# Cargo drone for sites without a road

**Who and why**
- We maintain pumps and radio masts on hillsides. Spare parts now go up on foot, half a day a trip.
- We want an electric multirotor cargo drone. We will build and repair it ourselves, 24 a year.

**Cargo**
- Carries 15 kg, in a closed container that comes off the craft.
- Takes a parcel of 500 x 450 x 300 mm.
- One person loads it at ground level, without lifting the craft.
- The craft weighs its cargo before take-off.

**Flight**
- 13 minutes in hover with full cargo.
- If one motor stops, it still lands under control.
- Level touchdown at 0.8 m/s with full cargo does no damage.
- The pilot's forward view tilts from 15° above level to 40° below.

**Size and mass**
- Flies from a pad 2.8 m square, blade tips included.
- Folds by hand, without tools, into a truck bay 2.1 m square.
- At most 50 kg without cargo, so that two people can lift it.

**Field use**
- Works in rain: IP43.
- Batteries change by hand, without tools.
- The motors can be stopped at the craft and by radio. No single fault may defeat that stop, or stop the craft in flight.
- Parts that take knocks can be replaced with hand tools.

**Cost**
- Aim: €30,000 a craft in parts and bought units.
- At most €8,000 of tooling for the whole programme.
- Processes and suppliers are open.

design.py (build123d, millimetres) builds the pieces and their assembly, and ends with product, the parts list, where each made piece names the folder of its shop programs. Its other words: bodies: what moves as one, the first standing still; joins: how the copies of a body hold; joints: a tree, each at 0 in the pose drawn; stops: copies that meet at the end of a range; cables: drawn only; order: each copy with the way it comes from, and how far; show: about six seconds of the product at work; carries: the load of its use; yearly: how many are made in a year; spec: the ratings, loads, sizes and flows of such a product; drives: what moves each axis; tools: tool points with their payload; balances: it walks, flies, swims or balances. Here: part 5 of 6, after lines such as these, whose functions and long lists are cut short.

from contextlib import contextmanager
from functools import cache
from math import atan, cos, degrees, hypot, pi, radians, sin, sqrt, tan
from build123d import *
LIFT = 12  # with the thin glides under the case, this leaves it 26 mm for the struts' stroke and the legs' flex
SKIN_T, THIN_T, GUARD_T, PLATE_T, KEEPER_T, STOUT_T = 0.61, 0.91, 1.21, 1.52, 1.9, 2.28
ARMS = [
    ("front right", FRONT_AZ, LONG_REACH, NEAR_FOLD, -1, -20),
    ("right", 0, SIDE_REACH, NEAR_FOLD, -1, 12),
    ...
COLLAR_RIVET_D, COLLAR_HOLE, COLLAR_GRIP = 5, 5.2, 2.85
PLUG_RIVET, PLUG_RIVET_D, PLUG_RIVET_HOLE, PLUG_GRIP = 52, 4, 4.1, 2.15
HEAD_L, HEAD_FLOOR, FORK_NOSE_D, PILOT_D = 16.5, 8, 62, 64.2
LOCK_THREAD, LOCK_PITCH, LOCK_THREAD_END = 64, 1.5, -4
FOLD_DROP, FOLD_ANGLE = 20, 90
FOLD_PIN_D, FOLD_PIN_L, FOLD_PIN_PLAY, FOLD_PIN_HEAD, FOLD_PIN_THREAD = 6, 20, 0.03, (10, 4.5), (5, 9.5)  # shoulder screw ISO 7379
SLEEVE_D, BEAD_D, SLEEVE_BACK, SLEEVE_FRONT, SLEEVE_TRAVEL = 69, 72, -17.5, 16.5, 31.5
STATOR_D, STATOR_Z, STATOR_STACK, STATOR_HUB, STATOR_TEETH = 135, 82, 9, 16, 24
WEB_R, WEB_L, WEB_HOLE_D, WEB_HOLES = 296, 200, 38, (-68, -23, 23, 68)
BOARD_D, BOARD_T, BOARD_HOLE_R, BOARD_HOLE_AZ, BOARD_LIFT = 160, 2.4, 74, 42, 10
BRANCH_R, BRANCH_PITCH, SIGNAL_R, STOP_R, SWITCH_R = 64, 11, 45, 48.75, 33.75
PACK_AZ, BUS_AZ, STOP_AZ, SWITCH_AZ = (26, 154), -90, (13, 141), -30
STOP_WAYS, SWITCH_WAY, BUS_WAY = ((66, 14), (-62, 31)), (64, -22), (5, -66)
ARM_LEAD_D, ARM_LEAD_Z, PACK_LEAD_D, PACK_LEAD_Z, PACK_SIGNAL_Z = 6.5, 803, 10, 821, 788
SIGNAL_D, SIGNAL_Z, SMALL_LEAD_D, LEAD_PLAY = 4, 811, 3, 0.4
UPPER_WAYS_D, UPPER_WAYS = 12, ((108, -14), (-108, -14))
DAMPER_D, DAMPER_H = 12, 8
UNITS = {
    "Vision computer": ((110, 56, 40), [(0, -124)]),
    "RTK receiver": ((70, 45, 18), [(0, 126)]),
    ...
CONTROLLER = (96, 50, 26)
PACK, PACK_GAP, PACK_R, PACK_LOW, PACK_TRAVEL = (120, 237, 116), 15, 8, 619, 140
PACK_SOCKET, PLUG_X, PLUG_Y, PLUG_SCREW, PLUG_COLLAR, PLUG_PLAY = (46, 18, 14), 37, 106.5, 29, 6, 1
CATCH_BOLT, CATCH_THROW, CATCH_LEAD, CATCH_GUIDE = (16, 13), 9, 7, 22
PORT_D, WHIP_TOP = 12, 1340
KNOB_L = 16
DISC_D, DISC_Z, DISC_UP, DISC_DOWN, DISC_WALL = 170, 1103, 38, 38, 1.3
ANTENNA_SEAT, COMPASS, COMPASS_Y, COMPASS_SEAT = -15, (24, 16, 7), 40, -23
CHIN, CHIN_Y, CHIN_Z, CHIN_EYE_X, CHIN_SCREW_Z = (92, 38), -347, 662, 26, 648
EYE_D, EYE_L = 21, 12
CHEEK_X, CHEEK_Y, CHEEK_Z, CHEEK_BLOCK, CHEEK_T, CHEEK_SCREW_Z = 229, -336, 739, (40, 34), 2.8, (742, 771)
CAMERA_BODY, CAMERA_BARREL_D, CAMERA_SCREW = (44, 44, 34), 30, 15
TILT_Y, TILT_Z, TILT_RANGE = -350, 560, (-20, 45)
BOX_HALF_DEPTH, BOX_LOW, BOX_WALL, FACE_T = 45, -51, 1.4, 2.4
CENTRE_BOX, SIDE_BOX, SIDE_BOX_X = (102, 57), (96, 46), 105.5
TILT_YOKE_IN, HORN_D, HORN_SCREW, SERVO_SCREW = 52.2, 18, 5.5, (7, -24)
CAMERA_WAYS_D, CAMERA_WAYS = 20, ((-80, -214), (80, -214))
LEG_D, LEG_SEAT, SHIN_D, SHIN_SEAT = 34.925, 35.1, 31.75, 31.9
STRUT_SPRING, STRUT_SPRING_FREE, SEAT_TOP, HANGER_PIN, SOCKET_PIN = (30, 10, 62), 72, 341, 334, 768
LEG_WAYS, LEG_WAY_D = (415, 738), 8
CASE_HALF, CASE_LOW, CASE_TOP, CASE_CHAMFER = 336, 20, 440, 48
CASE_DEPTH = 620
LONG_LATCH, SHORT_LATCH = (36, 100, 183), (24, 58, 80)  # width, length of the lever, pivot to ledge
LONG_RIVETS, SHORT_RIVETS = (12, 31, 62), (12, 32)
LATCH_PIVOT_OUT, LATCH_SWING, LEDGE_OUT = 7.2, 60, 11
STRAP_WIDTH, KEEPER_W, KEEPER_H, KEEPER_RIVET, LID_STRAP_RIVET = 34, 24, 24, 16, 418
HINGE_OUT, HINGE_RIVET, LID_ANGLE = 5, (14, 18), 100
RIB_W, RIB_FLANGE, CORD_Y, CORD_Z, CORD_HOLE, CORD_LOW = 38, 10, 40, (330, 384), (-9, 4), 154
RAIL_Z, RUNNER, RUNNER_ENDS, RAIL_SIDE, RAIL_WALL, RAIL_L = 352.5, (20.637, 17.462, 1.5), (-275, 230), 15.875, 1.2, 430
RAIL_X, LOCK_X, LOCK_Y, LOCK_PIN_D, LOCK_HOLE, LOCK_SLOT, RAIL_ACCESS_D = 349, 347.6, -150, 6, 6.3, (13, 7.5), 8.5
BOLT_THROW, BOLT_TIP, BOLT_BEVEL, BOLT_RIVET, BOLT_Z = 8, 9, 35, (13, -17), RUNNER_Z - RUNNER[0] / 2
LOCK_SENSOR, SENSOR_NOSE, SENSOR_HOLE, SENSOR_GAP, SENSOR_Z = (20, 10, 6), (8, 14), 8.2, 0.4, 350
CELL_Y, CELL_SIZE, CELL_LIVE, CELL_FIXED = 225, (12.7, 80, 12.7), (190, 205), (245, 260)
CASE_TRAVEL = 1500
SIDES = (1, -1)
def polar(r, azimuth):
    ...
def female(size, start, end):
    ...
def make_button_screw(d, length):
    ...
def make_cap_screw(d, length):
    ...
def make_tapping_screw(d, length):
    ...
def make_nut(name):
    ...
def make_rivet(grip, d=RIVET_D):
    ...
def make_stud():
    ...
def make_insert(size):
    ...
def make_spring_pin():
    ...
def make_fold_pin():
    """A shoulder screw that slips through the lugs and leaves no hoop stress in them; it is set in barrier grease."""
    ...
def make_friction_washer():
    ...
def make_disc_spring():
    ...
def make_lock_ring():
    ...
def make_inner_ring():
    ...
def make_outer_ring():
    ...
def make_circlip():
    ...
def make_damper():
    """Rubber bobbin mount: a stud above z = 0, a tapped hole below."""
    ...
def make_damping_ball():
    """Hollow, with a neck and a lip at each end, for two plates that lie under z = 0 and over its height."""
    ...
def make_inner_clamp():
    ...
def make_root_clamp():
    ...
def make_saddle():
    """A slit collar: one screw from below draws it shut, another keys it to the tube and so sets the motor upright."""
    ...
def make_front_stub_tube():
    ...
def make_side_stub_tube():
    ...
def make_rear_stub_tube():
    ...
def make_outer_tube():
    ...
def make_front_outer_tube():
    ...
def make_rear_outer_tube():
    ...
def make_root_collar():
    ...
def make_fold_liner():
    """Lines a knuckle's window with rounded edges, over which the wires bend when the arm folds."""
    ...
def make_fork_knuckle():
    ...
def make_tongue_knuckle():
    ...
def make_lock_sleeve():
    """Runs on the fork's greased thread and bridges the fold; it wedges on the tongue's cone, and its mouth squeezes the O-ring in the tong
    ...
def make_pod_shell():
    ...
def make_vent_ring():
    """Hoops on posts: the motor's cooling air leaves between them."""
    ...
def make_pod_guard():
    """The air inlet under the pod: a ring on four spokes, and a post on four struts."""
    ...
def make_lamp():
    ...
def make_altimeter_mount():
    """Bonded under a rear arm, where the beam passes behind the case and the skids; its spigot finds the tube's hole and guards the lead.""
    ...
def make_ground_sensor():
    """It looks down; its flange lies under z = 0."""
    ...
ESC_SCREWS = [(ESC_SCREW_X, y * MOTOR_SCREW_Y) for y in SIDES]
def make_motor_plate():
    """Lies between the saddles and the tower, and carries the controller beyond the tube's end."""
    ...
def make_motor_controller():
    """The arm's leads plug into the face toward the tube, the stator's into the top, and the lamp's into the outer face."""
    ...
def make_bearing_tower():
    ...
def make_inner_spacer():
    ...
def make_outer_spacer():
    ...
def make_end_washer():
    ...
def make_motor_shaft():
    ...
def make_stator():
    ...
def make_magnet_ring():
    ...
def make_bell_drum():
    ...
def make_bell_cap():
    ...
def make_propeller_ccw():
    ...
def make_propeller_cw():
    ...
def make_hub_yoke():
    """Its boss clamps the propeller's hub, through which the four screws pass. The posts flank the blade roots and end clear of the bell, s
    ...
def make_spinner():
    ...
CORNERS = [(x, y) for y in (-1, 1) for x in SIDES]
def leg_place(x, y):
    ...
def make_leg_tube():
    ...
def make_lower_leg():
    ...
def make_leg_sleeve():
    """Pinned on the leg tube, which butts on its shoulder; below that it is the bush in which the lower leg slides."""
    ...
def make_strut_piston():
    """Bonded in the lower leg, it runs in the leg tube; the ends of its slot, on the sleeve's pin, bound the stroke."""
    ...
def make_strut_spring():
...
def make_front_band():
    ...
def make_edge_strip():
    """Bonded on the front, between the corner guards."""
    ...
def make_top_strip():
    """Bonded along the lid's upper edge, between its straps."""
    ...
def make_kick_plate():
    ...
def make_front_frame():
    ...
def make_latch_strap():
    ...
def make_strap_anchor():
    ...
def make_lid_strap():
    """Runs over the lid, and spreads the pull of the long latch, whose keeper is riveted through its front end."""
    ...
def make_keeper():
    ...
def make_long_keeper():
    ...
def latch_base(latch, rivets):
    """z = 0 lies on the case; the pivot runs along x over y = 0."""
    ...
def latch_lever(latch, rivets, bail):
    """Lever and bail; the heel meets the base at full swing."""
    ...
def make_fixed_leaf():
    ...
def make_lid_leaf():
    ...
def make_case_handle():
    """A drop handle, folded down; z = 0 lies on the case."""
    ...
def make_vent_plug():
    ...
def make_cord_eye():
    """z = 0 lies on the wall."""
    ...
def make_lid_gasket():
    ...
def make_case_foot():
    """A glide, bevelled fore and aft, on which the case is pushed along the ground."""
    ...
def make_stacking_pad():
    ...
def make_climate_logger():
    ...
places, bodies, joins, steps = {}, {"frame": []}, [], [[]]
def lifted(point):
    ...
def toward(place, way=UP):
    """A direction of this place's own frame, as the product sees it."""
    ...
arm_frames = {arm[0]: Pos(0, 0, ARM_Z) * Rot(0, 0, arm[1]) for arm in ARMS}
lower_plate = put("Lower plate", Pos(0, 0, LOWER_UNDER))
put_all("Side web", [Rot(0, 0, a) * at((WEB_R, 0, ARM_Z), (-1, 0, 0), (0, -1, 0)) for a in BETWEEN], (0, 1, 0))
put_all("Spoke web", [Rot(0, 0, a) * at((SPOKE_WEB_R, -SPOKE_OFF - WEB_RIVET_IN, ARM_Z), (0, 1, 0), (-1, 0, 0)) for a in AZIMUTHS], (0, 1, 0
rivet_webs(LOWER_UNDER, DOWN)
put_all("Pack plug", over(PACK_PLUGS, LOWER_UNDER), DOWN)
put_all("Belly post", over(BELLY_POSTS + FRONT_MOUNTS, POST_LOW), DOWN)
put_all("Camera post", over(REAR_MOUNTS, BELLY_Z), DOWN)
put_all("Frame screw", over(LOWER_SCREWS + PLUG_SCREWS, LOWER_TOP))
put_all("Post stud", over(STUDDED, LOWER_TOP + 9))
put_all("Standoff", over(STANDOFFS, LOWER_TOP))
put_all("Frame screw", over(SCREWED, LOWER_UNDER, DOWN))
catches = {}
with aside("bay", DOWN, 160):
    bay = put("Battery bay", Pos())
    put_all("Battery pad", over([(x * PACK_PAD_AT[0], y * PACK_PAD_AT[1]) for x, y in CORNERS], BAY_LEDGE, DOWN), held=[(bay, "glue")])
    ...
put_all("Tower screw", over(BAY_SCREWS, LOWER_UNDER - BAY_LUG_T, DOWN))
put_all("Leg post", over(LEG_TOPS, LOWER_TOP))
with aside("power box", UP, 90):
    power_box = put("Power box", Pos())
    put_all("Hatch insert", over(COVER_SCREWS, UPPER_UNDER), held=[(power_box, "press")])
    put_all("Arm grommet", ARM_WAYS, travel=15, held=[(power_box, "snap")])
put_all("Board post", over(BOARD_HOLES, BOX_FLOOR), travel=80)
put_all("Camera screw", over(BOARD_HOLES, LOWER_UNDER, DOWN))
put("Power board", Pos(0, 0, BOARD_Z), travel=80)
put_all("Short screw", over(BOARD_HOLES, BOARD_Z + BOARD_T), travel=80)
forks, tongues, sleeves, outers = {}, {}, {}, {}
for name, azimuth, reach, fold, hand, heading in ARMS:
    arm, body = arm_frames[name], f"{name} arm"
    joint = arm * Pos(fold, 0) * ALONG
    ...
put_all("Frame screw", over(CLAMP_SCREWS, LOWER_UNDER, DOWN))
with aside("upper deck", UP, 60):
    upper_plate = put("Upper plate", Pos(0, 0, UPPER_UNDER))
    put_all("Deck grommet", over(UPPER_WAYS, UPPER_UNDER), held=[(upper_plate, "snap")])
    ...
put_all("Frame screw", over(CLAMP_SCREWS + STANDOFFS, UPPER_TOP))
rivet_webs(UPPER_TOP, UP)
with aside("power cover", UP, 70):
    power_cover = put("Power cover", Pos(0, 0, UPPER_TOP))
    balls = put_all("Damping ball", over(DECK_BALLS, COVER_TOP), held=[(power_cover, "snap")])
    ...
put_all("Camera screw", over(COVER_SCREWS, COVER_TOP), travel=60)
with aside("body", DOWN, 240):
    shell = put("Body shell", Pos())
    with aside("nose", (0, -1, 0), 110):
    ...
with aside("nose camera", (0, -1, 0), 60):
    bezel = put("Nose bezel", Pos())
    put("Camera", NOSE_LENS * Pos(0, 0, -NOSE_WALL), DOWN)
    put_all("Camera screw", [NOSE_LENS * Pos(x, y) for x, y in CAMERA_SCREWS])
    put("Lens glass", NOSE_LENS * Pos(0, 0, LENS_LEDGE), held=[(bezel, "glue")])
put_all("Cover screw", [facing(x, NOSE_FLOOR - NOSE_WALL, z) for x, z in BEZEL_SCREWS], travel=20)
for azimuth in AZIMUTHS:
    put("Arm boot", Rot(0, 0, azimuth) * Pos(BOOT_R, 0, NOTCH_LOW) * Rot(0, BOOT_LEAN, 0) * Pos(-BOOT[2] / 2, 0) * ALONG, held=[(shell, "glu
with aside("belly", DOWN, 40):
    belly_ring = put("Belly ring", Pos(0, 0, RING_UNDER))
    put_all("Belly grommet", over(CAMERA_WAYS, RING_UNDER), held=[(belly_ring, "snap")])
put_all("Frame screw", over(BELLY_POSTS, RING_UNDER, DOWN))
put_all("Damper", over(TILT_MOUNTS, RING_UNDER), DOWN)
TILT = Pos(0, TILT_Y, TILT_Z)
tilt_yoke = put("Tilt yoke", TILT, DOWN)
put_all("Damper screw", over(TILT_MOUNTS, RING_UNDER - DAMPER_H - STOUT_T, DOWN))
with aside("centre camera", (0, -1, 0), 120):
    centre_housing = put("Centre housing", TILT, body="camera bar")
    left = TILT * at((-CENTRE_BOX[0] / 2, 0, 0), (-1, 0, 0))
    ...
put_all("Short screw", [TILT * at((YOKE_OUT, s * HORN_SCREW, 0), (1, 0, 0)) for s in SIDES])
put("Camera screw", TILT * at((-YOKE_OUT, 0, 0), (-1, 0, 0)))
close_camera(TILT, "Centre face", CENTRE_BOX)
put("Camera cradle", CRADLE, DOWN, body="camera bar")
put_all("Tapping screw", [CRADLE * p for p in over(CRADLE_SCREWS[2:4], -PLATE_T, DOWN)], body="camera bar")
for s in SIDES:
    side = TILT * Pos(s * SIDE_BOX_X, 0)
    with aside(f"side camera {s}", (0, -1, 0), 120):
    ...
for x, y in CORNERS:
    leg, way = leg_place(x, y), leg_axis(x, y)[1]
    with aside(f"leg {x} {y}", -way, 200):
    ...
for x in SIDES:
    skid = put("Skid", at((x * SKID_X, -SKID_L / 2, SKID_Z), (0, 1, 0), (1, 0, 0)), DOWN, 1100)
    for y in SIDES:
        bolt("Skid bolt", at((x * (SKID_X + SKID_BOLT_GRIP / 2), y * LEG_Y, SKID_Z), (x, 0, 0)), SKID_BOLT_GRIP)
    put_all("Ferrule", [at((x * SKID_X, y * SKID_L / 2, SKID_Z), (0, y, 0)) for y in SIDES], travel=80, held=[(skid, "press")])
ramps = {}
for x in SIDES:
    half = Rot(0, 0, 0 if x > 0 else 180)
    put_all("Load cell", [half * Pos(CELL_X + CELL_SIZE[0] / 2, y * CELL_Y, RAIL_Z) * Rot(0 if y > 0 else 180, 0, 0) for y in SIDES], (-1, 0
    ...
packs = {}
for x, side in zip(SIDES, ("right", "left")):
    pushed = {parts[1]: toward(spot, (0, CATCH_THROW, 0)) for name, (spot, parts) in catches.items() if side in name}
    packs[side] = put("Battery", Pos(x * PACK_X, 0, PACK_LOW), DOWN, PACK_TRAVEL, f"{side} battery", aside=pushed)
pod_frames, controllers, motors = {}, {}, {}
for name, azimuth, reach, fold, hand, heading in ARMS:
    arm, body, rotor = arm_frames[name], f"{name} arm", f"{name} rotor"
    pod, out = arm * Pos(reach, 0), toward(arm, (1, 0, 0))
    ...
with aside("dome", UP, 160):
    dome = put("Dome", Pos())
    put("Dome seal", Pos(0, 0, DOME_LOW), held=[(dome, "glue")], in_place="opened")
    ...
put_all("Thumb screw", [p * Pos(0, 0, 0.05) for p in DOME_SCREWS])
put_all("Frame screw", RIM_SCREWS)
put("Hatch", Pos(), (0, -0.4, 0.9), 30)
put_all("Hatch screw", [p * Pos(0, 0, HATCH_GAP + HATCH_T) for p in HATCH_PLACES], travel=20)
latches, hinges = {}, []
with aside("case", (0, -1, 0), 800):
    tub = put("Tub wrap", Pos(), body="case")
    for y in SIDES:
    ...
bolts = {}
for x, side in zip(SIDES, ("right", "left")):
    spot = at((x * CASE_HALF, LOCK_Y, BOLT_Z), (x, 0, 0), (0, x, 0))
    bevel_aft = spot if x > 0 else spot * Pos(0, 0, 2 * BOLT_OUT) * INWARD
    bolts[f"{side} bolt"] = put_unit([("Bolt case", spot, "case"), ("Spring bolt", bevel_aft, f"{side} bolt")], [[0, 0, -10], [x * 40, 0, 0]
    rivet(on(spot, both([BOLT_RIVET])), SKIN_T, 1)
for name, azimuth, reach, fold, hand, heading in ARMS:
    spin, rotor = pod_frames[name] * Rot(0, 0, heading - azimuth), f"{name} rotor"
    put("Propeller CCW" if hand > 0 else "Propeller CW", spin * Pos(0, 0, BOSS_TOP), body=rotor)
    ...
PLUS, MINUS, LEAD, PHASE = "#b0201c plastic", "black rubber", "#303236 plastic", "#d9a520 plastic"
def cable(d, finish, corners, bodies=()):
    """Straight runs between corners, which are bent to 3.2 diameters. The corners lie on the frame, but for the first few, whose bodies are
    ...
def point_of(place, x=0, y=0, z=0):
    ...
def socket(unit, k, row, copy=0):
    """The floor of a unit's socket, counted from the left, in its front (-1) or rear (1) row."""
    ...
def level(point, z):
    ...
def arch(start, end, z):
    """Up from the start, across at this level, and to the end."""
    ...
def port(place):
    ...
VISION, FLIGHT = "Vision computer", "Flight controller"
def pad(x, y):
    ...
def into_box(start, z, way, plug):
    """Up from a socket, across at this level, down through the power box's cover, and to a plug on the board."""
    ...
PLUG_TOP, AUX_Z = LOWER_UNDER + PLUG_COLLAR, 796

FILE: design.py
for s, converter, azimuth, way in zip(SIDES, ("Converter 12 V", "Converter 5 V"), PACK_AZ, UPPER_WAYS):
    signal, aux = (Vector(s * PLUG_X, PLUG_Y + k * SMALL_LEAD_D, PLUG_TOP) for k in (-1, 1))
    cable(SMALL_LEAD_D, LEAD, [signal, level(signal, PACK_SIGNAL_Z), (s * (PLUG_X + 3), 86, PACK_SIGNAL_Z), *arch(polar(118, azimuth), pad(*polar(SIGNAL_R, azimuth)), PACK_SIGNAL_Z)])
    cable(SMALL_LEAD_D, LEAD, [aux, level(aux, AUX_Z), (s * (PLUG_X + 3), 92, AUX_Z), (s * 112, 56, AUX_Z), level(way, AUX_Z), *arch(way, socket(converter, 1 + (s < 0), 1), 872)])
    radio = int(s < 0)
    cable(3, LEAD, [socket(FLIGHT, 3 + 3 * s, 1), *arch(socket(FLIGHT, 3 + 3 * s, 1), socket("Radio", 3 * radio, 1, radio), 880)])
    for place, row in ((CAP_PORTS[radio], -1), (WHIP_PORTS[radio], 1)):
        end = socket("Radio", 2 - radio, row, radio)
        cable(3, LEAD, [*port(place), level(end, 900), end])

STOP = "Stop receiver"
for start, end, z in ((socket("Converter 12 V", 0, -1), socket(VISION, 7, 1), 882), (socket("Converter 5 V", 3, -1), socket(FLIGHT, 0, -1), 888), (socket("Converter 12 V", 1, -1), socket(FLIGHT, 4, -1), 900),
                      (socket("Converter 12 V", 3, 1), socket(STOP, 3, 1), 940), (socket("Converter 5 V", 0, 1), socket(STOP, 0, 1), 872),
                      (socket(FLIGHT, 3, -1), socket(VISION, 3, 1), 888), (socket(FLIGHT, 3, 1), socket("RTK receiver", 2, -1), 888)):
    cable(3.5, LEAD, [start, *arch(start, end, z)])
cable(SIGNAL_D, LEAD, into_box(socket(FLIGHT, 4, 1), 895, BUS_WAY, polar(SIGNAL_R, BUS_AZ)))
cable(3, LEAD, [(0, -1.8, DISC_Z + ANTENNA_SEAT), *arch((0, -1.8), socket("RTK receiver", 2, 1), 950)])
compass = Vector(0, COMPASS_Y - COMPASS[1] / 2, DISC_Z + COMPASS_SEAT + 3)
cable(2.5, LEAD, [compass, level((0, 1.8), compass.Z), *arch((0, 1.8), socket(FLIGHT, 2, 1), 960)])
for k, (azimuth, way, z) in enumerate(zip(STOP_AZ, STOP_WAYS, (908, 884))):
    cable(3, LEAD, [*port(PORTS[-2] * Pos(3 - 6 * k, 0)), (-160 - 6 * k, -150, 880), *arch((-160 - 6 * k, -20), socket(STOP, k, -1), 880)])
    cable(SMALL_LEAD_D, LEAD, into_box(socket(STOP, 3 - k, -1), z, way, polar(STOP_R, azimuth)))
cable(SMALL_LEAD_D, LEAD, [*port(PORTS[-1]), (165, -205, 870), *into_box(Vector(110, -150), 930, SWITCH_WAY, polar(SWITCH_R, SWITCH_AZ))[1:]])
for place, end, z in zip(SERVICE_PORTS, (socket(VISION, 4, 1), socket(FLIGHT, 5, -1)), (912, 905)):
    cable(3.5, LEAD, [*port(place), point_of(place, z=-30) + Vector(-55, 55, 6), level(end, z), end])

# The nose's and the cheeks' sensors come up through the front windows of both plates
cable(4, LEAD, [(0, NOSE_FLOOR + CAMERA_BODY[2], 776), (0, -340, 776), (WEB_HOLES[2], -312, 790), (WEB_HOLES[2], -240, 790), *arch((WEB_HOLES[2], -240), socket(VISION, 3, -1), 886)])
for s, chin, cheek in zip(SIDES, (5, 2), (6, 1)):
    cable(3, LEAD, [(s * CHIN_EYE_X, CHIN_Y + EYE_L - 1, CHIN_Z), (s * CHIN_EYE_X, -242, CHIN_Z), (s * 56, -240, CHIN_Z), *arch((s * 56, -240), socket(VISION, chin, -1), 886)])
    cable(3, LEAD, [(s * CHEEK_X, CHEEK_Y + EYE_L - 1, CHEEK_Z), (s * CHEEK_X, -258, CHEEK_Z), (s * 68, -233, CHEEK_Z), *arch((s * 68, -233), socket(VISION, cheek, -1), 886)])

# The camera bar's cables leave the backs of its housings and hang in a bight under the belly ring
CAMERA_BACK, SENSOR_TOP, BIGHT = FACE_Y + CAMERA_BODY[2], BOX_LOW - PLATE_T - 2, 40
BAR_LEADS = [(3.5, [(-2.5, CAMERA_BACK, 0)], (-1, 4, -2), socket(VISION, 4, -1), 895), (3, [(SERVO_FACE - SERVO_CASE[0], 6, 0), (2.5, 6, 0)], (1, 4, -2), socket(VISION, 2, 1), 920)]
for s, camera, probe in zip(SIDES, (7, 0), (6, 1)):
    BAR_LEADS += [(3.5, [(s * (SIDE_BOX_X - 2.5), CAMERA_BACK, 0)], (s, -2, -4), socket(VISION, camera, -1), 886),
                  (3, [(s * (SIDE_BOX_X + 2.5), 0, z) for z in (SENSOR_TOP, 0)], (s, -4, 3), socket(FLIGHT, probe, -1), 926)]
for d, start, (s, inward, back), end, z in BAR_LEADS:
    x, riser = start[-1][0], (s * (CAMERA_WAYS[1][0] - inward), CAMERA_WAYS[1][1] + back)
    inside = [point_of(TILT, *p) for p in start] + [point_of(TILT, x, BOX_HALF_DEPTH + 6)]
    cable(d, LEAD, [*inside, (x, TILT_Y + 100, TILT_Z), (x, TILT_Y + 104, TILT_Z - BIGHT), level(riser, TILT_Z - BIGHT), *arch(riser, end, z)], ["camera bar"] * len(inside))

def up_leg(x, y, aside_by, end, z):
    """In at a leg's lower grommet, past the block's bolt, out at the upper one, and through the plates' windows to a socket."""
    (low, high), r, riser = LEG_WAYS, LEG_D / 2, (x * 205, y * (95 + 2 * aside_by))
    run = ((0, r + 14, low - 4), (0, 0, low + 5), (8, 0, low + 60), (8, 0, high - 26), (0, 0, high - 5), (0, r + 14, high + 4))
    return [*[point_of(leg_place(x, y), u + aside_by, v, w) for u, v, w in run], level(riser, 735), *arch(riser, end, z)]


# The leads of the load cells and the lock sensors run up inside the legs
for (x, y), end, z in zip(CORNERS, (socket(VISION, 6, 1), socket(VISION, 0, 1), socket(VISION, 5, 1), socket(VISION, 1, 1)), (890, 890, 917, 914)):
    cell = Vector(x * (CELL_X + CELL_SIZE[0] / 2), y * (CELL_FIXED[0] + 7), RAIL_Z + CELL_SIZE[2] / 2)
    cable(2.5, LEAD, [cell, cell + Vector(0, 0, 18), *up_leg(x, y, -1, end, z)])
for x, sensor in zip(SIDES, places["Lock sensor"]):
    start = point_of(sensor, z=LOCK_SENSOR[2] / 2) + Vector(0, 0, LOCK_SENSOR[1] / 2)
    cable(2, LEAD, [start, level(start, RAIL_Z + 20), (start.X, -CELL_Y, RAIL_Z + 20), *up_leg(x, -1, 1.3, socket(FLIGHT, 3 + 2 * x, 1), 934)])

# Two check cords lie in the case and take a hand's pull off the hinges when the lid is right open
for s in SIDES:
    lid_eye, tub_eye = (point_of(eye, 0, *CORD_HOLE) for eye in places["Cord eye"][::-1] if eye.position.X * s > 0)
    x, rear, front = s * (CASE_HALF - 20), CORD_Y + 14, CORD_Y - 14
    loop = [(lid_eye.X, rear, lid_eye.Z), (x, rear, lid_eye.Z), (x, rear, CORD_LOW), (x, front, CORD_LOW), (x, front, tub_eye.Z), (tub_eye.X, front, tub_eye.Z)]
    cable(2, LEAD, [lid_eye, *loop, tub_eye], ["lid"] * 3 + ["case"] * 5)


# ---------------------------------------------------------------- joints

joints, stops, drives, blades_across = [], [], [], {}
LOCK_TURNS = 360 * SLEEVE_TRAVEL / LOCK_PITCH
for name, azimuth, reach, fold, hand, heading in ARMS:
    arm, blades_across[name] = arm_frames[name], hand * (azimuth + 90 - heading) % 180
    joints += [
        {"name": f"{name} fold", "type": "hinge", "on": "frame", "moves": f"{name} arm", "at": lifted((arm * Pos(fold, 0, -FOLD_DROP)).position), "axis": toward(arm, (0, 1, 0)),
         "range": [0, FOLD_ANGLE], "after": {f"{name} lock": LOCK_TURNS, f"{name} rotor": blades_across[name]}, "holds_by": [sleeves[name], tongues[name]]},
        {"name": f"{name} lock", "type": "screw", "on": "frame", "moves": f"{name} sleeve", "at": lifted((arm * Pos(fold, 0)).position), "axis": toward(arm, (-1, 0, 0)),
         "pitch": LOCK_PITCH, "range": [0, LOCK_TURNS], "comes_out": True},
        {"name": f"{name} rotor", "type": "hinge", "on": f"{name} arm", "moves": f"{name} rotor", "at": lifted((pod_frames[name] * Pos(0, 0, STATOR_Z)).position), "axis": [0, 0, hand]},
    ]
    stops += [{"joint": f"{name} fold", "at": angle, "between": [tongues[name], forks[name]]} for angle in (0, FOLD_ANGLE)]
    drives.append({"joint": f"{name} rotor", "by": motors[name], "rated": 3.6, "peak": 6.5, "speed": 4500 * 6, "brake": False})
joints.append({"name": "camera tilt", "type": "hinge", "on": "frame", "moves": "camera bar", "at": lifted(TILT.position), "axis": [1, 0, 0], "range": list(TILT_RANGE)})
drives.append({"joint": "camera tilt", "by": servo[::-1], "rated": 0.6, "peak": 1.2, "speed": 60, "brake": False})
BOLTS_DRAWN, LATCHES_OPEN = {name: BOLT_THROW for name in bolts}, {name: LATCH_SWING for name in latches}
for x, (name, parts) in zip(SIDES, bolts.items()):
    joints.append({"name": name, "type": "slide", "on": "case", "moves": name, "at": lifted((x * LOCK_X, LOCK_Y, BOLT_Z)), "axis": [0, 0, -1], "range": [0, BOLT_THROW], "holds_by": parts})
    stops += [{"joint": name, "at": end, "between": parts[::-1]} for end in (0, BOLT_THROW)]
joints.append({"name": "case", "type": "slide", "on": "frame", "moves": "case", "at": lifted((0, 0, RAIL_Z)), "axis": [0, -1, 0], "range": [0, CASE_TRAVEL], "comes_out": True, "after": BOLTS_DRAWN})
stops.append({"joint": "case", "at": 0, "between": ["Stop spacer-1", ramps[1]]})
for name, (spot, parts) in latches.items():
    joints.append({"name": name, "type": "hinge", "on": "case", "moves": name, "at": lifted((spot * Pos(0, 0, LATCH_PIVOT_OUT)).position), "axis": [1, 0, 0], "range": [0, LATCH_SWING], "holds_by": parts})
    stops.append({"joint": name, "at": LATCH_SWING, "between": parts[::-1]})
joints.append({"name": "lid", "type": "hinge", "on": "case", "moves": "lid", "at": lifted((0, CASE_DEPTH / 2 + HINGE_OUT, HINGE_Z)), "axis": [-1, 0, 0], "range": [0, LID_ANGLE],
               "after": {**BOLTS_DRAWN, "case": CASE_TRAVEL, **LATCHES_OPEN}, "holds_by": hinges[0]})
stops.append({"joint": "lid", "at": LID_ANGLE, "between": hinges[0][::-1]})
for name, (spot, parts) in catches.items():
    joints.append({"name": name, "type": "slide", "on": "frame", "moves": name, "at": lifted(spot.position), "axis": toward(spot, (0, 1, 0)), "range": [0, CATCH_THROW], "holds_by": parts})
    stops += [{"joint": name, "at": end, "between": parts[::-1]} for end in (0, CATCH_THROW)]
for (side, pack), cushion in zip(packs.items(), ("Battery pad-1", "Battery pad-2")):
    drawn = {name: CATCH_THROW for name in catches if side in name}
    joints.append({"name": f"{side} battery", "type": "slide", "on": "frame", "moves": f"{side} battery", "at": lifted(places["Battery"][side == "left"].position), "axis": [0, 0, -1],
                   "range": [0, PACK_TRAVEL], "comes_out": True, "after": drawn, "holds_by": [catches[f"front {side} catch"][1][1], pack]})
    stops.append({"joint": f"{side} battery", "at": 0, "between": [pack, cushion]})


def every(joint, value):
    return {f"{arm[0]} {joint}": value for arm in ARMS}


show = [
    {"move": {**every("rotor", 1440), "camera tilt": TILT_RANGE[1]}, "seconds": 2, "steady": True},
    {"move": {**{f"{name} rotor": 2520 + turn for name, turn in blades_across.items()}, "camera tilt": 0}, "seconds": 1.5, "steady": True},
    {"move": BOLTS_DRAWN, "seconds": 0.3},
    {"move": {"case": CASE_TRAVEL}, "seconds": 1},
    {"move": LATCHES_OPEN, "seconds": 0.3},
    {"move": {"lid": LID_ANGLE, **every("lock", LOCK_TURNS)}, "seconds": 1},
    {"move": every("fold", FOLD_ANGLE), "seconds": 1},
]

AL, STRONG, SHEET, STEEL, NYLON = "aluminium 6061-T6", "aluminium 7075-T6", "aluminium 5052-H32", "stainless steel 303", "PA6"
PA12, ASA, FR4, FOAM, EPDM = "PA12", "ASA", "FR4", "foam", "rubber EPDM"
CARBON, BLACK, GUN, GREY, RED, OLIVE, EDGING = ("#%s paint" % c for c in ("34373c", "1f2023", "3c3f44", "8c8f94", "a3232b", "4b4945", "54514d"))
CARBON_PRINT, BLACK_PRINT, DOME_GREY, TEE_GREY, BLADE_GREY, GREEN = ("#%s plastic" % c for c in ("33353a", "212225", "5f646c", "585551", "55585e", "1d6b3a"))
BRIGHT, HARD, BLACK_ANODISED, STAINLESS, RUBBER = "aluminium", "#45474b anodised aluminium", "#1f2023 anodised aluminium", "stainless steel", "black rubber"
PORT_THREAD = [{"male": True, "d": PORT_D, "pitch": 1, "from": [0, 0, 0], "to": [0, 0, -10]}]
BOBBIN_THREADS = [{**female(4, (0, 0, 0), (0, 0, 8)), "male": True}, female(4, (0, 0, -DAMPER_H), (0, 0, 5.5 - DAMPER_H))]


def made(folder, material, finish, **words):
    return {"folder": folder, "material": material, "finish": finish, **words}


def bought(name, grams, finish, **words):
    return {"bought": name, "grams": grams, "finish": finish, **words}


def standard(name, material="stainless steel 304", finish=STAINLESS):
    return {"bought": name, "material": material, "finish": finish}


def unit_threads(size):
    return [female(3, (x, y, 0), (x, y, 7)) for x, y in unit_screws(size)]


def lock_thread(male, start, end):
    return [{"male": male, "d": LOCK_THREAD, "pitch": LOCK_PITCH, "from": [0, 0, start], "to": [0, 0, end]}]


def copies(name, piece):
    return [Pos(0, 0, LIFT) * place * piece for place in places[name]]


if __name__ == "__main__":
    assembly = Compound(children=[
        *copies("Lower plate", make_lower_plate()),  # Lower plate
        *copies("Upper plate", make_upper_plate()),  # Upper plate
        *copies("Side web", make_side_web()),  # Side web
        *copies("Spoke web", make_spoke_web()),  # Spoke web
        *copies("Leg post", make_leg_post()),  # Leg post
        *copies("Belly post", make_belly_post()),  # Belly post
        *copies("Camera post", make_camera_post()),  # Camera post
        *copies("Standoff", make_standoff()),  # Standoff
        *copies("Power board", make_power_board()),  # Power board
        *copies("Power box", make_power_box()),  # Power box
        *copies("Power cover", make_power_cover()),  # Power cover
        *copies("Avionics deck", make_avionics_deck()),  # Avionics deck
        *copies("Dome post", make_dome_post()),  # Dome post
        *copies("Hatch post", make_hatch_post()),  # Hatch post
        *copies("Dome stay", make_dome_stay()),  # Dome stay
        *copies("Battery bay", make_battery_bay()),  # Battery bay
        *copies("Bay floor", make_bay_floor()),  # Bay floor
        *copies("Battery pad", make_battery_pad()),  # Battery pad
        *copies("Front stub tube", make_front_stub_tube()),  # Front stub tube
        *copies("Side stub tube", make_side_stub_tube()),  # Side stub tube
        *copies("Rear stub tube", make_rear_stub_tube()),  # Rear stub tube
        *copies("Front outer tube", make_front_outer_tube()),  # Front outer tube
        *copies("Rear outer tube", make_rear_outer_tube()),  # Rear outer tube
        *copies("Outer tube", make_outer_tube()),  # Outer tube
        *copies("Root clamp", make_root_clamp()),  # Root clamp
        *copies("Inner clamp", make_inner_clamp()),  # Inner clamp
        *copies("Root collar", make_root_collar()),  # Root collar
        *copies("Fork knuckle", make_fork_knuckle()),  # Fork knuckle
        *copies("Tongue knuckle", make_tongue_knuckle()),  # Tongue knuckle
        *copies("Lock sleeve", make_lock_sleeve()),  # Lock sleeve
        *copies("Fold liner", make_fold_liner()),  # Fold liner
        *copies("Pod shell", make_pod_shell()),  # Pod shell
        *copies("Vent ring", make_vent_ring()),  # Vent ring
        *copies("Pod guard", make_pod_guard()),  # Pod guard
        *copies("Altimeter mount", make_altimeter_mount()),  # Altimeter mount
        *copies("Saddle", make_saddle()),  # Saddle
        *copies("Motor plate", make_motor_plate()),  # Motor plate
        *copies("Bearing tower", make_bearing_tower()),  # Bearing tower
        *copies("Inner spacer", make_inner_spacer()),  # Inner spacer
        *copies("Outer spacer", make_outer_spacer()),  # Outer spacer
        *copies("End washer", make_end_washer()),  # End washer
        *copies("Motor shaft", make_motor_shaft()),  # Motor shaft
        *copies("Bell cap", make_bell_cap()),  # Bell cap
        *copies("Bell drum", make_bell_drum()),  # Bell drum
        *copies("Hub yoke", make_hub_yoke()),  # Hub yoke
        *copies("Spinner post", make_spinner_post()),  # Spinner post
        *copies("Spinner", make_spinner()),  # Spinner
        *copies("Body shell", make_body_shell()),  # Body shell
        *copies("Arm boot", make_arm_boot()),  # Arm boot
        *copies("Dome", make_dome()),  # Dome
        *copies("Hatch", make_hatch()),  # Hatch
        *copies("Rain brow", make_rain_brow()),  # Rain brow
        *copies("Mast doubler", make_mast_doubler()),  # Mast doubler
        *copies("Belly ring", make_belly_ring()),  # Belly ring
        *copies("Nose fairing", make_nose_fairing()),  # Nose fairing
        *copies("Nose bezel", make_nose_bezel()),  # Nose bezel
        *copies("Right cheek", make_right_cheek()),  # Right cheek
        *copies("Left cheek", make_left_cheek()),  # Left cheek
        *copies("Mast foot", make_mast_foot()),  # Mast foot
        *copies("Mast", make_mast()),  # Mast
        *copies("Antenna bowl", make_antenna_bowl()),  # Antenna bowl
        *copies("Antenna cap", make_antenna_cap()),  # Antenna cap
        *copies("Tilt yoke", make_tilt_yoke()),  # Tilt yoke
        *copies("Tilt pivot", make_tilt_pivot()),  # Tilt pivot
        *copies("Centre housing", make_centre_housing()),  # Centre housing
        *copies("Side housing", make_side_housing()),  # Side housing
        *copies("Centre face", make_centre_face()),  # Centre face
        *copies("Side face", make_side_face()),  # Side face
        *copies("Camera cradle", make_camera_cradle()),  # Camera cradle
        *copies("Sensor hood", make_sensor_hood()),  # Sensor hood
        *copies("Leg tube", make_leg_tube()),  # Leg tube
        *copies("Lower leg", make_lower_leg()),  # Lower leg
        *copies("Leg sleeve", make_leg_sleeve()),  # Leg sleeve
        *copies("Strut piston", make_strut_piston()),  # Strut piston
        *copies("Spring seat", make_spring_seat()),  # Spring seat
        *copies("Leg socket", make_leg_socket()),  # Leg socket
        *copies("Leg block", make_leg_block()),  # Leg block
        *copies("Leg tie", make_leg_tie()),  # Leg tie
        *copies("Skid", make_skid()),  # Skid
        *copies("Skid tee", make_skid_tee()),  # Skid tee
        *copies("Mirrored skid tee", make_mirrored_skid_tee()),  # Mirrored skid tee
        *copies("Skid pad", make_skid_pad()),  # Skid pad
        *copies("Hanger", make_hanger()),  # Hanger
        *copies("Mirrored hanger", make_mirrored_hanger()),  # Mirrored hanger
        *copies("Cargo rail", make_cargo_rail()),  # Cargo rail
        *copies("Mirrored cargo rail", make_mirrored_cargo_rail()),  # Mirrored cargo rail
        *copies("Rail slider", make_rail_slider()),  # Rail slider
        *copies("Rail ramp", make_rail_ramp()),  # Rail ramp
        *copies("Runner", make_runner()),  # Runner
        *copies("Mirrored runner", make_mirrored_runner()),  # Mirrored runner
        *copies("Runner mouth", make_runner_mouth()),  # Runner mouth
        *copies("Mirrored runner mouth", make_mirrored_runner_mouth()),  # Mirrored runner mouth
        *copies("Stop spacer", make_stop_spacer()),  # Stop spacer
        *copies("Tub wrap", make_tub_wrap()),  # Tub wrap
        *copies("Tub front", make_tub_front()),  # Tub front
        *copies("Tub back", make_tub_back()),  # Tub back
        *copies("Lid wrap", make_lid_wrap()),  # Lid wrap
        *copies("Lid front", make_lid_front()),  # Lid front
        *copies("Lid back", make_lid_back()),  # Lid back
        *copies("Tub rib", make_tub_rib()),  # Tub rib
        *copies("Lid rib", make_lid_rib()),  # Lid rib
        *copies("Floor rib", make_floor_rib()),  # Floor rib
        *copies("Handle doubler", make_handle_doubler()),  # Handle doubler
        *copies("Tub guard", make_tub_guard()),  # Tub guard
        *copies("Mirrored tub guard", make_mirrored_tub_guard()),  # Mirrored tub guard
        *copies("Lid guard", make_lid_guard()),  # Lid guard
        *copies("Rim corner", make_rim_corner()),  # Rim corner
        *copies("Front band", make_front_band()),  # Front band
        *copies("Edge strip", make_edge_strip()),  # Edge strip
        *copies("Top strip", make_top_strip()),  # Top strip
        *copies("Front frame", make_front_frame()),  # Front frame
        *copies("Kick plate", make_kick_plate()),  # Kick plate
        *copies("Latch strap", make_latch_strap()),  # Latch strap
        *copies("Strap anchor", make_strap_anchor()),  # Strap anchor
        *copies("Lid strap", make_lid_strap()),  # Lid strap
        *copies("Keeper", make_keeper()),  # Keeper
        *copies("Long keeper", make_long_keeper()),  # Long keeper
        *copies("Lid gasket", make_lid_gasket()),  # Lid gasket
        *copies("Case foot", make_case_foot()),  # Case foot
        *copies("Stacking pad", make_stacking_pad()),  # Stacking pad
        *copies("Frame screw", make_button_screw(4, 8)),  # Frame screw
        *copies("Short screw", make_button_screw(3, 6)),  # Short screw
        *copies("Damper screw", make_button_screw(4, 6)),  # Damper screw
        *copies("Camera screw", make_button_screw(3, 8)),  # Camera screw
        *copies("Cheek screw", make_button_screw(4, 12)),  # Cheek screw
        *copies("Collar rivet", make_rivet(COLLAR_GRIP, COLLAR_RIVET_D)),  # Collar rivet
        *copies("Knuckle rivet", make_rivet(PLUG_GRIP, PLUG_RIVET_D)),  # Knuckle rivet
        *copies("Socket screw", make_cap_screw(6, 80)),  # Socket screw
        *copies("Shaft screw", make_button_screw(8, 12)),  # Shaft screw
        *copies("Tower screw", make_button_screw(4, 12)),  # Tower screw
        *copies("Hanger screw", make_button_screw(4, 16)),  # Hanger screw
        *copies("Tie bolt", make_button_screw(4, 20)),  # Tie bolt
        *copies("Stop screw", make_button_screw(4, 30)),  # Stop screw
        *copies("Hatch screw", make_button_screw(3, 12)),  # Hatch screw
        *copies("Mast screw", make_tapping_screw(2.9, 13)),  # Mast screw
        *copies("Leg bolt", make_cap_screw(4, 50)),  # Leg bolt
        *copies("Skid bolt", make_cap_screw(4, 60)),  # Skid bolt
        *copies("Block bolt", make_cap_screw(4, 45)),  # Block bolt
        *copies("Cuff bolt", make_cap_screw(4, 70)),  # Cuff bolt
        *copies("Hub screw", make_cap_screw(4, 35)),  # Hub screw
        *copies("Tapping screw", make_tapping_screw(2.9, 9.5)),  # Tapping screw
        *copies("Cover screw", make_tapping_screw(2.2, 9.5)),  # Cover screw
        *copies("Lock nut", make_nut("ISO10511 M4")),  # Lock nut
        *copies("Well nut", make_well_nut()),  # Well nut
        *copies("Dome seal", make_dome_seal()),  # Dome seal
        *copies("Hatch seal", make_hatch_seal()),  # Hatch seal
        *copies("Port nut", make_nut("ISO4035 M12x1")),  # Port nut
        *copies("Post stud", make_stud()),  # Post stud
        *copies("Dome insert", make_insert(4)),  # Dome insert
        *copies("Hatch insert", make_insert(3)),  # Hatch insert
        *copies("Fold pin", make_fold_pin()),  # Fold pin
        *copies("Friction washer", make_friction_washer()),  # Friction washer
        *copies("Disc spring", make_disc_spring()),  # Disc spring
        *copies("Fold nut", make_nut("ISO7040 M5")),  # Fold nut
        *copies("Spring pin", make_spring_pin()),  # Spring pin
        *copies("Lock ring", make_lock_ring()),  # Lock ring
        *copies("Bearing outer ring", make_outer_ring()),  # Bearing outer ring
        *copies("Bearing inner ring", make_inner_ring()),  # Bearing inner ring
        *copies("Circlip", make_circlip()),  # Circlip
        *copies("Stator", make_stator()),  # Stator
        *copies("Magnet ring", make_magnet_ring()),  # Magnet ring
        *copies("Motor controller", make_motor_controller()),  # Motor controller
        *copies("Navigation lamp", make_lamp()),  # Navigation lamp
        *copies("Propeller CCW", make_propeller_ccw()),  # Propeller CCW
        *copies("Propeller CW", make_propeller_cw()),  # Propeller CW
        *copies("Battery", make_battery()),  # Battery
        *copies("Catch case", make_catch_case()),  # Catch case
        *copies("Catch bolt", make_catch_bolt()),  # Catch bolt
        *copies("Belly grommet", make_grommet(CAMERA_WAYS_D, SKIN_T)),  # Belly grommet
        *copies("Deck grommet", make_grommet(UPPER_WAYS_D, PLATE_T)),  # Deck grommet

        *copies("Leg grommet", make_leg_grommet()),  # Leg grommet
        *copies("Arm grommet", make_arm_grommet()),  # Arm grommet
        *copies("Pack plug", make_pack_plug()),  # Pack plug
        *copies("Board post", make_board_post()),  # Board post
        *copies("Damper", make_damper()),  # Damper
        *copies("Tuned mount", make_damper()),  # Tuned mount
        *copies("Damping ball", make_damping_ball()),  # Damping ball
        *copies("Flight controller", make_unit(CONTROLLER)),  # Flight controller
        *copies("Vision computer", make_unit(UNITS["Vision computer"][0])),  # Vision computer
        *copies("RTK receiver", make_unit(UNITS["RTK receiver"][0])),  # RTK receiver
        *copies("Radio", make_unit(UNITS["Radio"][0])),  # Radio
        *copies("Converter 12 V", make_unit(UNITS["Converter 12 V"][0])),  # Converter 12 V
        *copies("Converter 5 V", make_unit(UNITS["Converter 5 V"][0])),  # Converter 5 V
        *copies("Stop receiver", make_unit(UNITS["Stop receiver"][0])),  # Stop receiver
        *copies("Camera", make_camera()),  # Camera
        *copies("Lens glass", make_lens_glass()),  # Lens glass
        *copies("Beacon", make_eye()),  # Beacon
        *copies("Range sensor", make_eye()),  # Range sensor
        *copies("Ground sensor", make_ground_sensor()),  # Ground sensor
        *copies("Air probe", make_air_probe()),  # Air probe
        *copies("Servo case", make_servo_case()),  # Servo case
        *copies("Servo horn", make_servo_horn()),  # Servo horn
        *copies("Tilt bush", make_tilt_bush()),  # Tilt bush
        *copies("Capped connector", make_capped_connector()),  # Capped connector
        *copies("Whip antenna", make_whip_antenna()),  # Whip antenna
        *copies("Service socket", make_service_socket()),  # Service socket
        *copies("Arming button", make_arming_button()),  # Arming button
        *copies("Power switch", make_power_switch()),  # Power switch
        *copies("RTK antenna", make_rtk_antenna()),  # RTK antenna
        *copies("Compass", make_compass()),  # Compass
        *copies("Thumb screw", make_thumb_screw()),  # Thumb screw
        *copies("Mast knob", make_mast_knob()),  # Mast knob
        *copies("Ferrule", make_ferrule()),  # Ferrule
        *copies("Strut spring", make_strut_spring()),  # Strut spring
        *copies("Load cell", make_load_cell()),  # Load cell
        *copies("Lock sensor", make_lock_sensor()),  # Lock sensor
        *copies("Bolt case", make_bolt_case()),  # Bolt case
        *copies("Spring bolt", make_spring_bolt()),  # Spring bolt
        *copies("Long latch base", latch_base(LONG_LATCH, LONG_RIVETS)),  # Long latch base
        *copies("Long latch lever", latch_lever(LONG_LATCH, LONG_RIVETS, LONG_LATCH[0])),  # Long latch lever
        *copies("Short latch base", latch_base(SHORT_LATCH, SHORT_RIVETS)),  # Short latch base
        *copies("Short latch lever", latch_lever(SHORT_LATCH, SHORT_RIVETS, KEEPER_W + 7)),  # Short latch lever
        *copies("Fixed leaf", make_fixed_leaf()),  # Fixed leaf
        *copies("Lid leaf", make_lid_leaf()),  # Lid leaf
        *copies("Case handle", make_case_handle()),  # Case handle
        *copies("Cord eye", make_cord_eye()),  # Cord eye
        *copies("Strap loop", make_strap_loop()),  # Strap loop
        *copies("Vent plug", make_vent_plug()),  # Vent plug
        *copies("Climate logger", make_climate_logger()),  # Climate logger
        *copies("Rivet 1.22", make_rivet(1.22)),  # Rivet 1.22
        *copies("Rivet 1.61", make_rivet(1.61)),  # Rivet 1.61
        *copies("Rivet 1.82", make_rivet(1.82)),  # Rivet 1.82
        *copies("Rivet 2.11", make_rivet(2.11)),  # Rivet 2.11
        *copies("Rivet 2.42", make_rivet(2.42)),  # Rivet 2.42
        *copies("Rivet 2.51", make_rivet(2.51)),  # Rivet 2.51
        *copies("Rivet 2.72", make_rivet(2.72)),  # Rivet 2.72
        *copies("Rivet 3.12", make_rivet(3.12)),  # Rivet 3.12
    ])

product = {
    "name": "Heavy-lift cargo hexacopter",
    "yearly": 24,
    "pieces": {
        "Lower plate": made("lower_plate", AL, CARBON),
        "Upper plate": made("upper_plate", AL, CARBON),
        "Side web": made("side_web", SHEET, CARBON),
        "Spoke web": made("spoke_web", SHEET, CARBON),
        "Leg post": made("leg_post", AL, BRIGHT),
        "Belly post": made("belly_post", AL, BRIGHT),
        "Camera post": made("camera_post", AL, BRIGHT),
        "Standoff": made("standoff", AL, RED),
        "Power board": made("power_board", FR4, GREEN),
        "Power box": made("power_box", PA12, BLACK_PRINT),
        "Power cover": made("power_cover", PA12, BLACK_PRINT),
        "Avionics deck": made("avionics_deck", AL, CARBON),
        "Dome post": made("dome_post", PA12, BLACK_PRINT),
        "Hatch post": made("hatch_post", PA12, BLACK_PRINT),
        "Dome stay": made("dome_stay", PA12, BLACK_PRINT),
        "Battery bay": made("battery_bay", PA12, BLACK_PRINT),
        "Bay floor": made("bay_floor", AL, GREY),
        "Battery pad": made("battery_pad", FOAM, RUBBER),
        "Front stub tube": made("front_stub_tube", AL, CARBON),
        "Side stub tube": made("side_stub_tube", AL, CARBON),
        "Rear stub tube": made("rear_stub_tube", AL, CARBON),
        "Front outer tube": made("front_outer_tube", AL, CARBON),
        "Rear outer tube": made("rear_outer_tube", AL, CARBON),
        "Outer tube": made("outer_tube", AL, CARBON),
        "Root clamp": made("root_clamp", AL, BLACK_ANODISED),
        "Inner clamp": made("inner_clamp", AL, BLACK_ANODISED),
        "Root collar": made("root_collar", AL, GUN),
        "Fork knuckle": made("fork_knuckle", STRONG, HARD, threads=lock_thread(True, -HEAD_L, LOCK_THREAD_END)),
        "Tongue knuckle": made("tongue_knuckle", STRONG, HARD),
        "Lock sleeve": made("lock_sleeve", AL, HARD, threads=lock_thread(False, SLEEVE_BACK, LOCK_THREAD_END)),
        "Fold liner": made("fold_liner", PA12, BLACK_PRINT),
        "Pod shell": made("pod_shell", PA12, CARBON_PRINT),
        "Vent ring": made("vent_ring", PA12, BLACK_PRINT),
        "Pod guard": made("pod_guard", PA12, BLACK_PRINT),
        "Altimeter mount": made("altimeter_mount", PA12, BLACK_PRINT),
        "Saddle": made("saddle", AL, BLACK),
        "Motor plate": made("motor_plate", AL, BLACK),
        "Bearing tower": made("bearing_tower", AL, BRIGHT),
        "Inner spacer": made("inner_spacer", AL, BRIGHT),
        "Outer spacer": made("outer_spacer", AL, BRIGHT),
        "End washer": made("end_washer", AL, BRIGHT),
        "Motor shaft": made("motor_shaft", STRONG, BRIGHT),
        "Bell cap": made("bell_cap", AL, GUN),
        "Bell drum": made("bell_drum", AL, GUN),
        "Hub yoke": made("hub_yoke", AL, GUN),
        "Spinner post": made("spinner_post", AL, BRIGHT),
        "Spinner": made("spinner", SHEET, GUN),
        "Body shell": made("body_shell", ASA, CARBON_PRINT),
        "Arm boot": made("arm_boot", FOAM, RUBBER),
        "Dome": made("dome", ASA, DOME_GREY),
        "Hatch": made("hatch", PA12, DOME_GREY),
        "Rain brow": made("rain_brow", PA12, BLACK_PRINT),
        "Mast doubler": made("mast_doubler", PA12, BLACK_PRINT),
        "Belly ring": made("belly_ring", AL, BRIGHT),
        "Nose fairing": made("nose_fairing", PA12, CARBON_PRINT),
        "Nose bezel": made("nose_bezel", PA12, BLACK_PRINT),
        "Right cheek": made("right_cheek", PA12, BLACK_PRINT),
        "Left cheek": made("left_cheek", PA12, BLACK_PRINT),
        "Mast foot": made("mast_foot", PA12, CARBON_PRINT),
        "Mast": made("mast", AL, BLACK),
        "Antenna bowl": made("antenna_bowl", PA12, BLACK_PRINT),
        "Antenna cap": made("antenna_cap", PA12, CARBON_PRINT),
        "Tilt yoke": made("tilt_yoke", SHEET, BLACK),
        "Tilt pivot": made("tilt_pivot", STEEL, STAINLESS),
        "Centre housing": made("centre_housing", PA12, BLACK_PRINT),
        "Side housing": made("side_housing", PA12, BLACK_PRINT),
        "Centre face": made("centre_face", PA12, CARBON_PRINT),
        "Side face": made("side_face", PA12, CARBON_PRINT),
        "Camera cradle": made("camera_cradle", SHEET, BRIGHT),
        "Sensor hood": made("sensor_hood", PA12, BLACK_PRINT),
        "Leg tube": made("leg_tube", AL, CARBON),
        "Lower leg": made("lower_leg", AL, BRIGHT),
        "Leg sleeve": made("leg_sleeve", NYLON, CARBON_PRINT),
        "Strut piston": made("strut_piston", PA12, BLACK_PRINT),
        "Spring seat": made("spring_seat", PA12, BLACK_PRINT),
        "Leg socket": made("leg_socket", AL, BLACK),
        "Leg block": made("leg_block", AL, BLACK),
        "Leg tie": made("leg_tie", SHEET, BLACK),
        "Skid": made("skid", AL, BRIGHT),
        "Skid tee": made("skid_tee", PA12, TEE_GREY),
        "Mirrored skid tee": made("mirrored_skid_tee", PA12, TEE_GREY),
        "Skid pad": made("skid_pad", EPDM, RUBBER),
        "Hanger": made("hanger", PA12, BLACK_PRINT),
        "Mirrored hanger": made("mirrored_hanger", PA12, BLACK_PRINT),
        "Cargo rail": made("cargo_rail", AL, HARD),
        "Mirrored cargo rail": made("mirrored_cargo_rail", AL, HARD),
        "Rail slider": made("rail_slider", PA12, BLACK_PRINT),
        "Rail ramp": made("rail_ramp", PA12, BLACK_PRINT),
        "Runner": made("runner", AL, HARD),
        "Mirrored runner": made("mirrored_runner", AL, HARD),
        "Runner mouth": made("runner_mouth", PA12, BLACK_PRINT),
        "Mirrored runner mouth": made("mirrored_runner_mouth", PA12, BLACK_PRINT),
        "Stop spacer": made("stop_spacer", AL, BRIGHT),
        "Tub wrap": made("tub_wrap", SHEET, OLIVE),
        "Tub front": made("tub_front", SHEET, OLIVE),
        "Tub back": made("tub_back", SHEET, OLIVE),
        "Lid wrap": made("lid_wrap", SHEET, OLIVE),
        "Lid front": made("lid_front", SHEET, OLIVE),
        "Lid back": made("lid_back", SHEET, OLIVE),
        "Tub rib": made("tub_rib", SHEET, OLIVE),
        "Lid rib": made("lid_rib", SHEET, OLIVE),
        "Floor rib": made("floor_rib", SHEET, OLIVE),
        "Handle doubler": made("handle_doubler", SHEET, OLIVE),
        "Tub guard": made("tub_guard", SHEET, EDGING),
        "Mirrored tub guard": made("mirrored_tub_guard", SHEET, EDGING),
        "Lid guard": made("lid_guard", SHEET, EDGING),
        "Rim corner": made("rim_corner", SHEET, EDGING),
        "Front band": made("front_band", SHEET, EDGING),
        "Edge strip": made("edge_strip", SHEET, EDGING),
        "Top strip": made("top_strip", SHEET, EDGING),
        "Front frame": made("front_frame", SHEET, EDGING),
        "Kick plate": made("kick_plate", SHEET, CARBON),
        "Latch strap": made("latch_strap", SHEET, BRIGHT),
        "Strap anchor": made("strap_anchor", SHEET, EDGING),
        "Lid strap": made("lid_strap", SHEET, EDGING),
        "Keeper": made("keeper", SHEET, EDGING),
        "Long keeper": made("long_keeper", SHEET, EDGING),
        "Lid gasket": made("lid_gasket", FOAM, RUBBER),
        "Case foot": made("case_foot", PA12, BLACK_PRINT),
        "Stacking pad": made("stacking_pad", EPDM, RUBBER),
        "Frame screw": standard("ISO7380 M4x8"),
        "Short screw": standard("ISO7380 M3x6"),
        "Damper screw": standard("ISO7380 M4x6"),
        "Camera screw": standard("ISO7380 M3x8"),
        "Cheek screw": standard("ISO7380 M4x12"),
        "Collar rivet": standard("RIVET 5x2.85", SHEET, BRIGHT),
        "Knuckle rivet": standard("RIVET 4x2.15", SHEET, BRIGHT),
        "Socket screw": standard("ISO4762 M6x80"),
        "Shaft screw": standard("ISO7380 M8x12"),
        "Tower screw": standard("ISO7380 M4x12"),
        "Hanger screw": standard("ISO7380 M4x16"),
        "Tie bolt": standard("ISO7380 M4x20"),
        "Stop screw": standard("ISO7380 M4x30"),
        "Hatch screw": standard("ISO7380 M3x12"),
        "Mast screw": standard("TAPPING 2.9x13"),
        "Leg bolt": standard("ISO4762 M4x50"),
        "Skid bolt": standard("ISO4762 M4x60"),
        "Block bolt": standard("ISO4762 M4x45"),
        "Cuff bolt": standard("ISO4762 M4x70"),
        "Hub screw": standard("ISO4762 M4x35"),
        "Tapping screw": standard("TAPPING 2.9x9.5"),
        "Cover screw": standard("TAPPING 2.2x9.5"),
        "Lock nut": standard("ISO10511 M4"),
        "Well nut": bought("rubber well nut M3", 1.2, RUBBER, material=EPDM, threads=[female(3, (0, 0, -5), (0, 0, -11))]),
        "Dome seal": bought("push-on EPDM sponge edge seal with adhesive bead, 2.4 m", 40, RUBBER, material=FOAM),
        "Hatch seal": bought("self-adhesive foam tape 7 x 1.5, 0.85 m", 1.5, RUBBER, material=FOAM),
        "Port nut": standard("ISO4035 M12x1"),
        "Post stud": standard("ROD M4x20"),
        "Dome insert": {"bought": "INSERT M4x6"},
        "Hatch insert": {"bought": "INSERT M3x6"},
        "Fold pin": bought("shoulder screw ISO 7379 6 x 20, M5", 8, STAINLESS, material="stainless steel 420", threads=[{**female(5, (0, 0, -FOLD_PIN_L), (0, 0, -FOLD_PIN_L - FOLD_PIN_THREAD[1])), "male": True}]),
        "Friction washer": bought("aramid friction washer 6 x 14 x 1", 0.2, "#6b5a2e plastic", material="phenolic laminate"),
        "Disc spring": bought("conical spring washer DIN 6796 5", 0.7, STAINLESS, material="stainless spring steel 301"),
        "Fold nut": standard("ISO7040 M5"),
        "Spring pin": bought("spring pin ISO 8752 4 x 40", 2.4, STAINLESS, material="stainless spring steel 301"),
        "Lock ring": {"bought": "ORING 64x1.5", "material": EPDM},
        "Bearing outer ring": {"bought": "BEARING 6902"},
        "Bearing inner ring": {"bought": "BEARING 6902"},
        "Circlip": bought("internal circlip DIN 472 28 x 1.2", 1.8, "blackened steel", material="spring steel", flexible=True),
        "Stator": bought("frameless outrunner motor 135 x 9 with epoxy-coated windings, 120 rpm/V, 52 V 3100 W", 360, "copper"),
        "Magnet ring": bought("frameless outrunner motor 135 x 9 with epoxy-coated windings, 120 rpm/V, 52 V 3100 W", 126, "nickel"),
        "Motor controller": bought("potted FOC motor controller 14S 120 A with keyed sockets, CAN, two 12 V run inputs that bear 60 V, and a 12 V output", 115, BLACK, threads=[female(4, (x, y, 0), (x, y, -9)) for x, y in ESC_SCREWS]),
        "Navigation lamp": bought("LED navigation lamp 46 mm, 12 V 1 W", 14, "#4d7d68 plastic"),
        "Propeller CCW": bought("carbon propeller 30 x 10.5 in, counterclockwise, four-hole hub", 100, BLADE_GREY),
        "Propeller CW": bought("carbon propeller 30 x 10.5 in, clockwise, four-hole hub", 100, BLADE_GREY),
        "Battery": bought("smart lithium battery pack 14S 51.8 V 22 Ah, 330 A peak, with protection, 300 A fuse, thermistor, precharge and output switch, fused auxiliary output limited to 5 A, enable and drive inputs, CAN and blind-mate sockets", 6200, "#24364d plastic"),
        "Catch case": bought("sprung slam catch 16 mm with 60 degree lead-in and rest position, 500 N", 12, BLACK),
        "Catch bolt": bought("sprung slam catch 16 mm with 60 degree lead-in and rest position, 500 N", 14, BRIGHT),
        "Belly grommet": bought("rubber grommet 20 mm", 1, RUBBER, material=EPDM),
        "Deck grommet": bought("rubber grommet 12 mm", 0.4, RUBBER, material=EPDM),
        "Leg grommet": bought("rubber grommet 8 mm", 0.3, RUBBER, material=EPDM),
        "Arm grommet": bought("split rubber grommet 25 mm for three leads", 3, RUBBER, material=EPDM),
        "Pack plug": bought("floating touch-proof blind-mate battery plug 60 V 200 A, 300 A peak, with auxiliary, CAN, enable and drive contacts", 55, BLACK_PRINT, threads=[female(4, (s * PLUG_SCREW, 0, 0), (s * PLUG_SCREW, 0, -8)) for s in SIDES]),
        "Board post": bought("nylon hexagon spacer M3 x 10", 0.3, "white plastic", material="PA6", threads=[female(3, (0, 0, 0), (0, 0, BOARD_LIFT))]),
        "Damper": bought("vibration bobbin mount 12 x 8, M4 stud and M4 thread", 3, RUBBER, threads=BOBBIN_THREADS),
        "Tuned mount": bought("high-damping butyl bobbin mount 12 x 8, M4 stud and M4 thread, 6.5 N/mm in shear, loss factor 0.35", 3, RUBBER, threads=BOBBIN_THREADS),
        "Damping ball": bought("hollow silicone damping ball 14 x 12, 0.7 N/mm", 0.9, RUBBER, material="silicone"),
        "Flight controller": bought("flight controller with three inertial units and two supply inputs, 5 to 12 V 3 W", 80, "#d9741f plastic", threads=unit_threads(CONTROLLER)),
        "Vision computer": bought("vision computer with load cell inputs, 12 V 15 W", 180, BLACK_PRINT, threads=unit_threads(UNITS["Vision computer"][0])),
        "RTK receiver": bought("RTK satellite receiver 5 V 1 W", 45, BLACK_PRINT, threads=unit_threads(UNITS["RTK receiver"][0])),
        "Radio": bought("telemetry radio 5 V 2 W", 45, BLACK_PRINT, threads=unit_threads(UNITS["Radio"][0])),
        "Converter 12 V": bought("potted DC converter 60 V to 12 V 8 A", 50, BLACK_PRINT, threads=unit_threads(UNITS["Converter 12 V"][0])),
        "Converter 5 V": bought("potted DC converter 60 V to 5 V 6 A", 45, BLACK_PRINT, threads=unit_threads(UNITS["Converter 5 V"][0])),
        "Stop receiver": bought("two-channel radio stop receiver with two 12 V run outputs, two further contacts and loops for a local button, 5 to 12 V 1 W", 30, "#d9b21f plastic", threads=unit_threads(UNITS["Stop receiver"][0])),
        "Camera": bought("camera module 44 x 44, 12 V 2 W", 55, BLACK_PRINT, threads=[female(3, (x, y, 0), (x, y, -8)) for x, y in CAMERA_SCREWS]),
        "Lens glass": bought("coated meniscus window 54 mm", 12, "#1f2142 plastic", material="glass"),
        "Beacon": bought("LED beacon 21 mm, 12 V 1 W", 6, "#a01820 plastic"),
        "Range sensor": bought("laser range sensor 21 mm, 5 V 0.5 W", 8, "#4a4f9a plastic"),
        "Ground sensor": bought("sealed lidar altimeter with CAN, 12 V 1 W", 22, BLACK_PRINT),
        "Air probe": bought("air temperature and humidity probe, 5 V 0.1 W", 10, BLACK_PRINT),
        "Servo case": bought("geared bus servo 12 V, 1.2 N m, with encoder", 48, BLACK_PRINT, threads=[female(3, (SERVO_FACE, s * SERVO_SCREW[0], SERVO_SCREW[1]), (SERVO_FACE - 7, s * SERVO_SCREW[0], SERVO_SCREW[1])) for s in SIDES]),
        "Servo horn": bought("geared bus servo 12 V, 1.2 N m, with encoder", 4, BRIGHT, threads=[female(3, (TILT_YOKE_IN, s * HORN_SCREW, 0), (TILT_YOKE_IN - HORN_T, s * HORN_SCREW, 0)) for s in SIDES]),
        "Tilt bush": bought("plain bush 10 x 12 x 8", 2, "bronze", material="sintered bronze"),
        "Capped connector": bought("TNC bulkhead connector with O-ring and cap", 18, "brass", threads=PORT_THREAD),
        "Whip antenna": bought("swivel whip antenna, bulkhead mount with O-ring", 24, BLACK_PRINT, threads=PORT_THREAD),
        "Service socket": bought("sealed M12 bulkhead data socket", 12, GUN, threads=PORT_THREAD),
        "Arming button": bought("sealed, guarded, latching motor stop and lock-out button with four positive-break contacts", 35, CARBON_PRINT, threads=PORT_THREAD),
        "Power switch": bought("sealed power switch", 15, BLACK_PRINT, threads=PORT_THREAD),
        "RTK antenna": bought("multi-band GNSS antenna element with ground plane", 60, "white plastic"),
        "Compass": bought("three-axis compass with CAN, 5 V 0.2 W", 6, BLACK_PRINT),
        "Thumb screw": bought("knurled thumb screw M4 x 8 with nylon patch and sealing face", 5, GUN, threads=[{**female(4, (0, 0, 0), (0, 0, -8)), "male": True}]),
        "Mast knob": bought("knurled knob M4 x 16", 5, GUN, threads=[{**female(4, (0, 0, 0), (0, 0, -KNOB_L)), "male": True}]),
        "Ferrule": bought("ribbed rubber tube ferrule 48 mm", 50, TEE_GREY, material="rubber EPDM"),
        "Strut spring": bought(f"microcellular polyurethane spring 30 x {STRUT_SPRING_FREE}, 25 N/mm", 29, "#d8c68a plastic", material=FOAM),
        "Load cell": bought("side-mount beam load cell 80 x 12.7 x 12.7, 50 kg, 5 V", 28, BRIGHT, threads=[female(4, (-CELL_SIZE[0] / 2, y, 0), (CELL_SIZE[0] / 2, y, 0)) for y in CELL_HOLES]),
        "Lock sensor": bought("sealed inductive sensor for steel, side-looking 8 mm nose, 5 mm range, 5 V 0.1 W", 4, BLACK_PRINT),
        "Bolt case": bought("slam bolt 6 mm with reversible bevel and rest position", 12, BLACK),
        "Spring bolt": bought("slam bolt 6 mm with reversible bevel and rest position", 12, STAINLESS),
        "Long latch base": bought("long over-centre draw latch with safety catch", 18, EDGING),
        "Long latch lever": bought("long over-centre draw latch with safety catch", 42, EDGING),
        "Short latch base": bought("short over-centre draw latch", 9, EDGING),
        "Short latch lever": bought("short over-centre draw latch", 17, EDGING),
        "Fixed leaf": bought("torque hinge 2.5 N m with stop at 100 degrees", 20, BLACK),
        "Lid leaf": bought("torque hinge 2.5 N m with stop at 100 degrees", 18, BLACK),
        "Case handle": bought("sprung drop handle 96 mm that swings upright", 48, BLACK),
        "Cord eye": bought("lacing eye 3 mm for one rivet", 1.8, STAINLESS, material="stainless steel 304"),
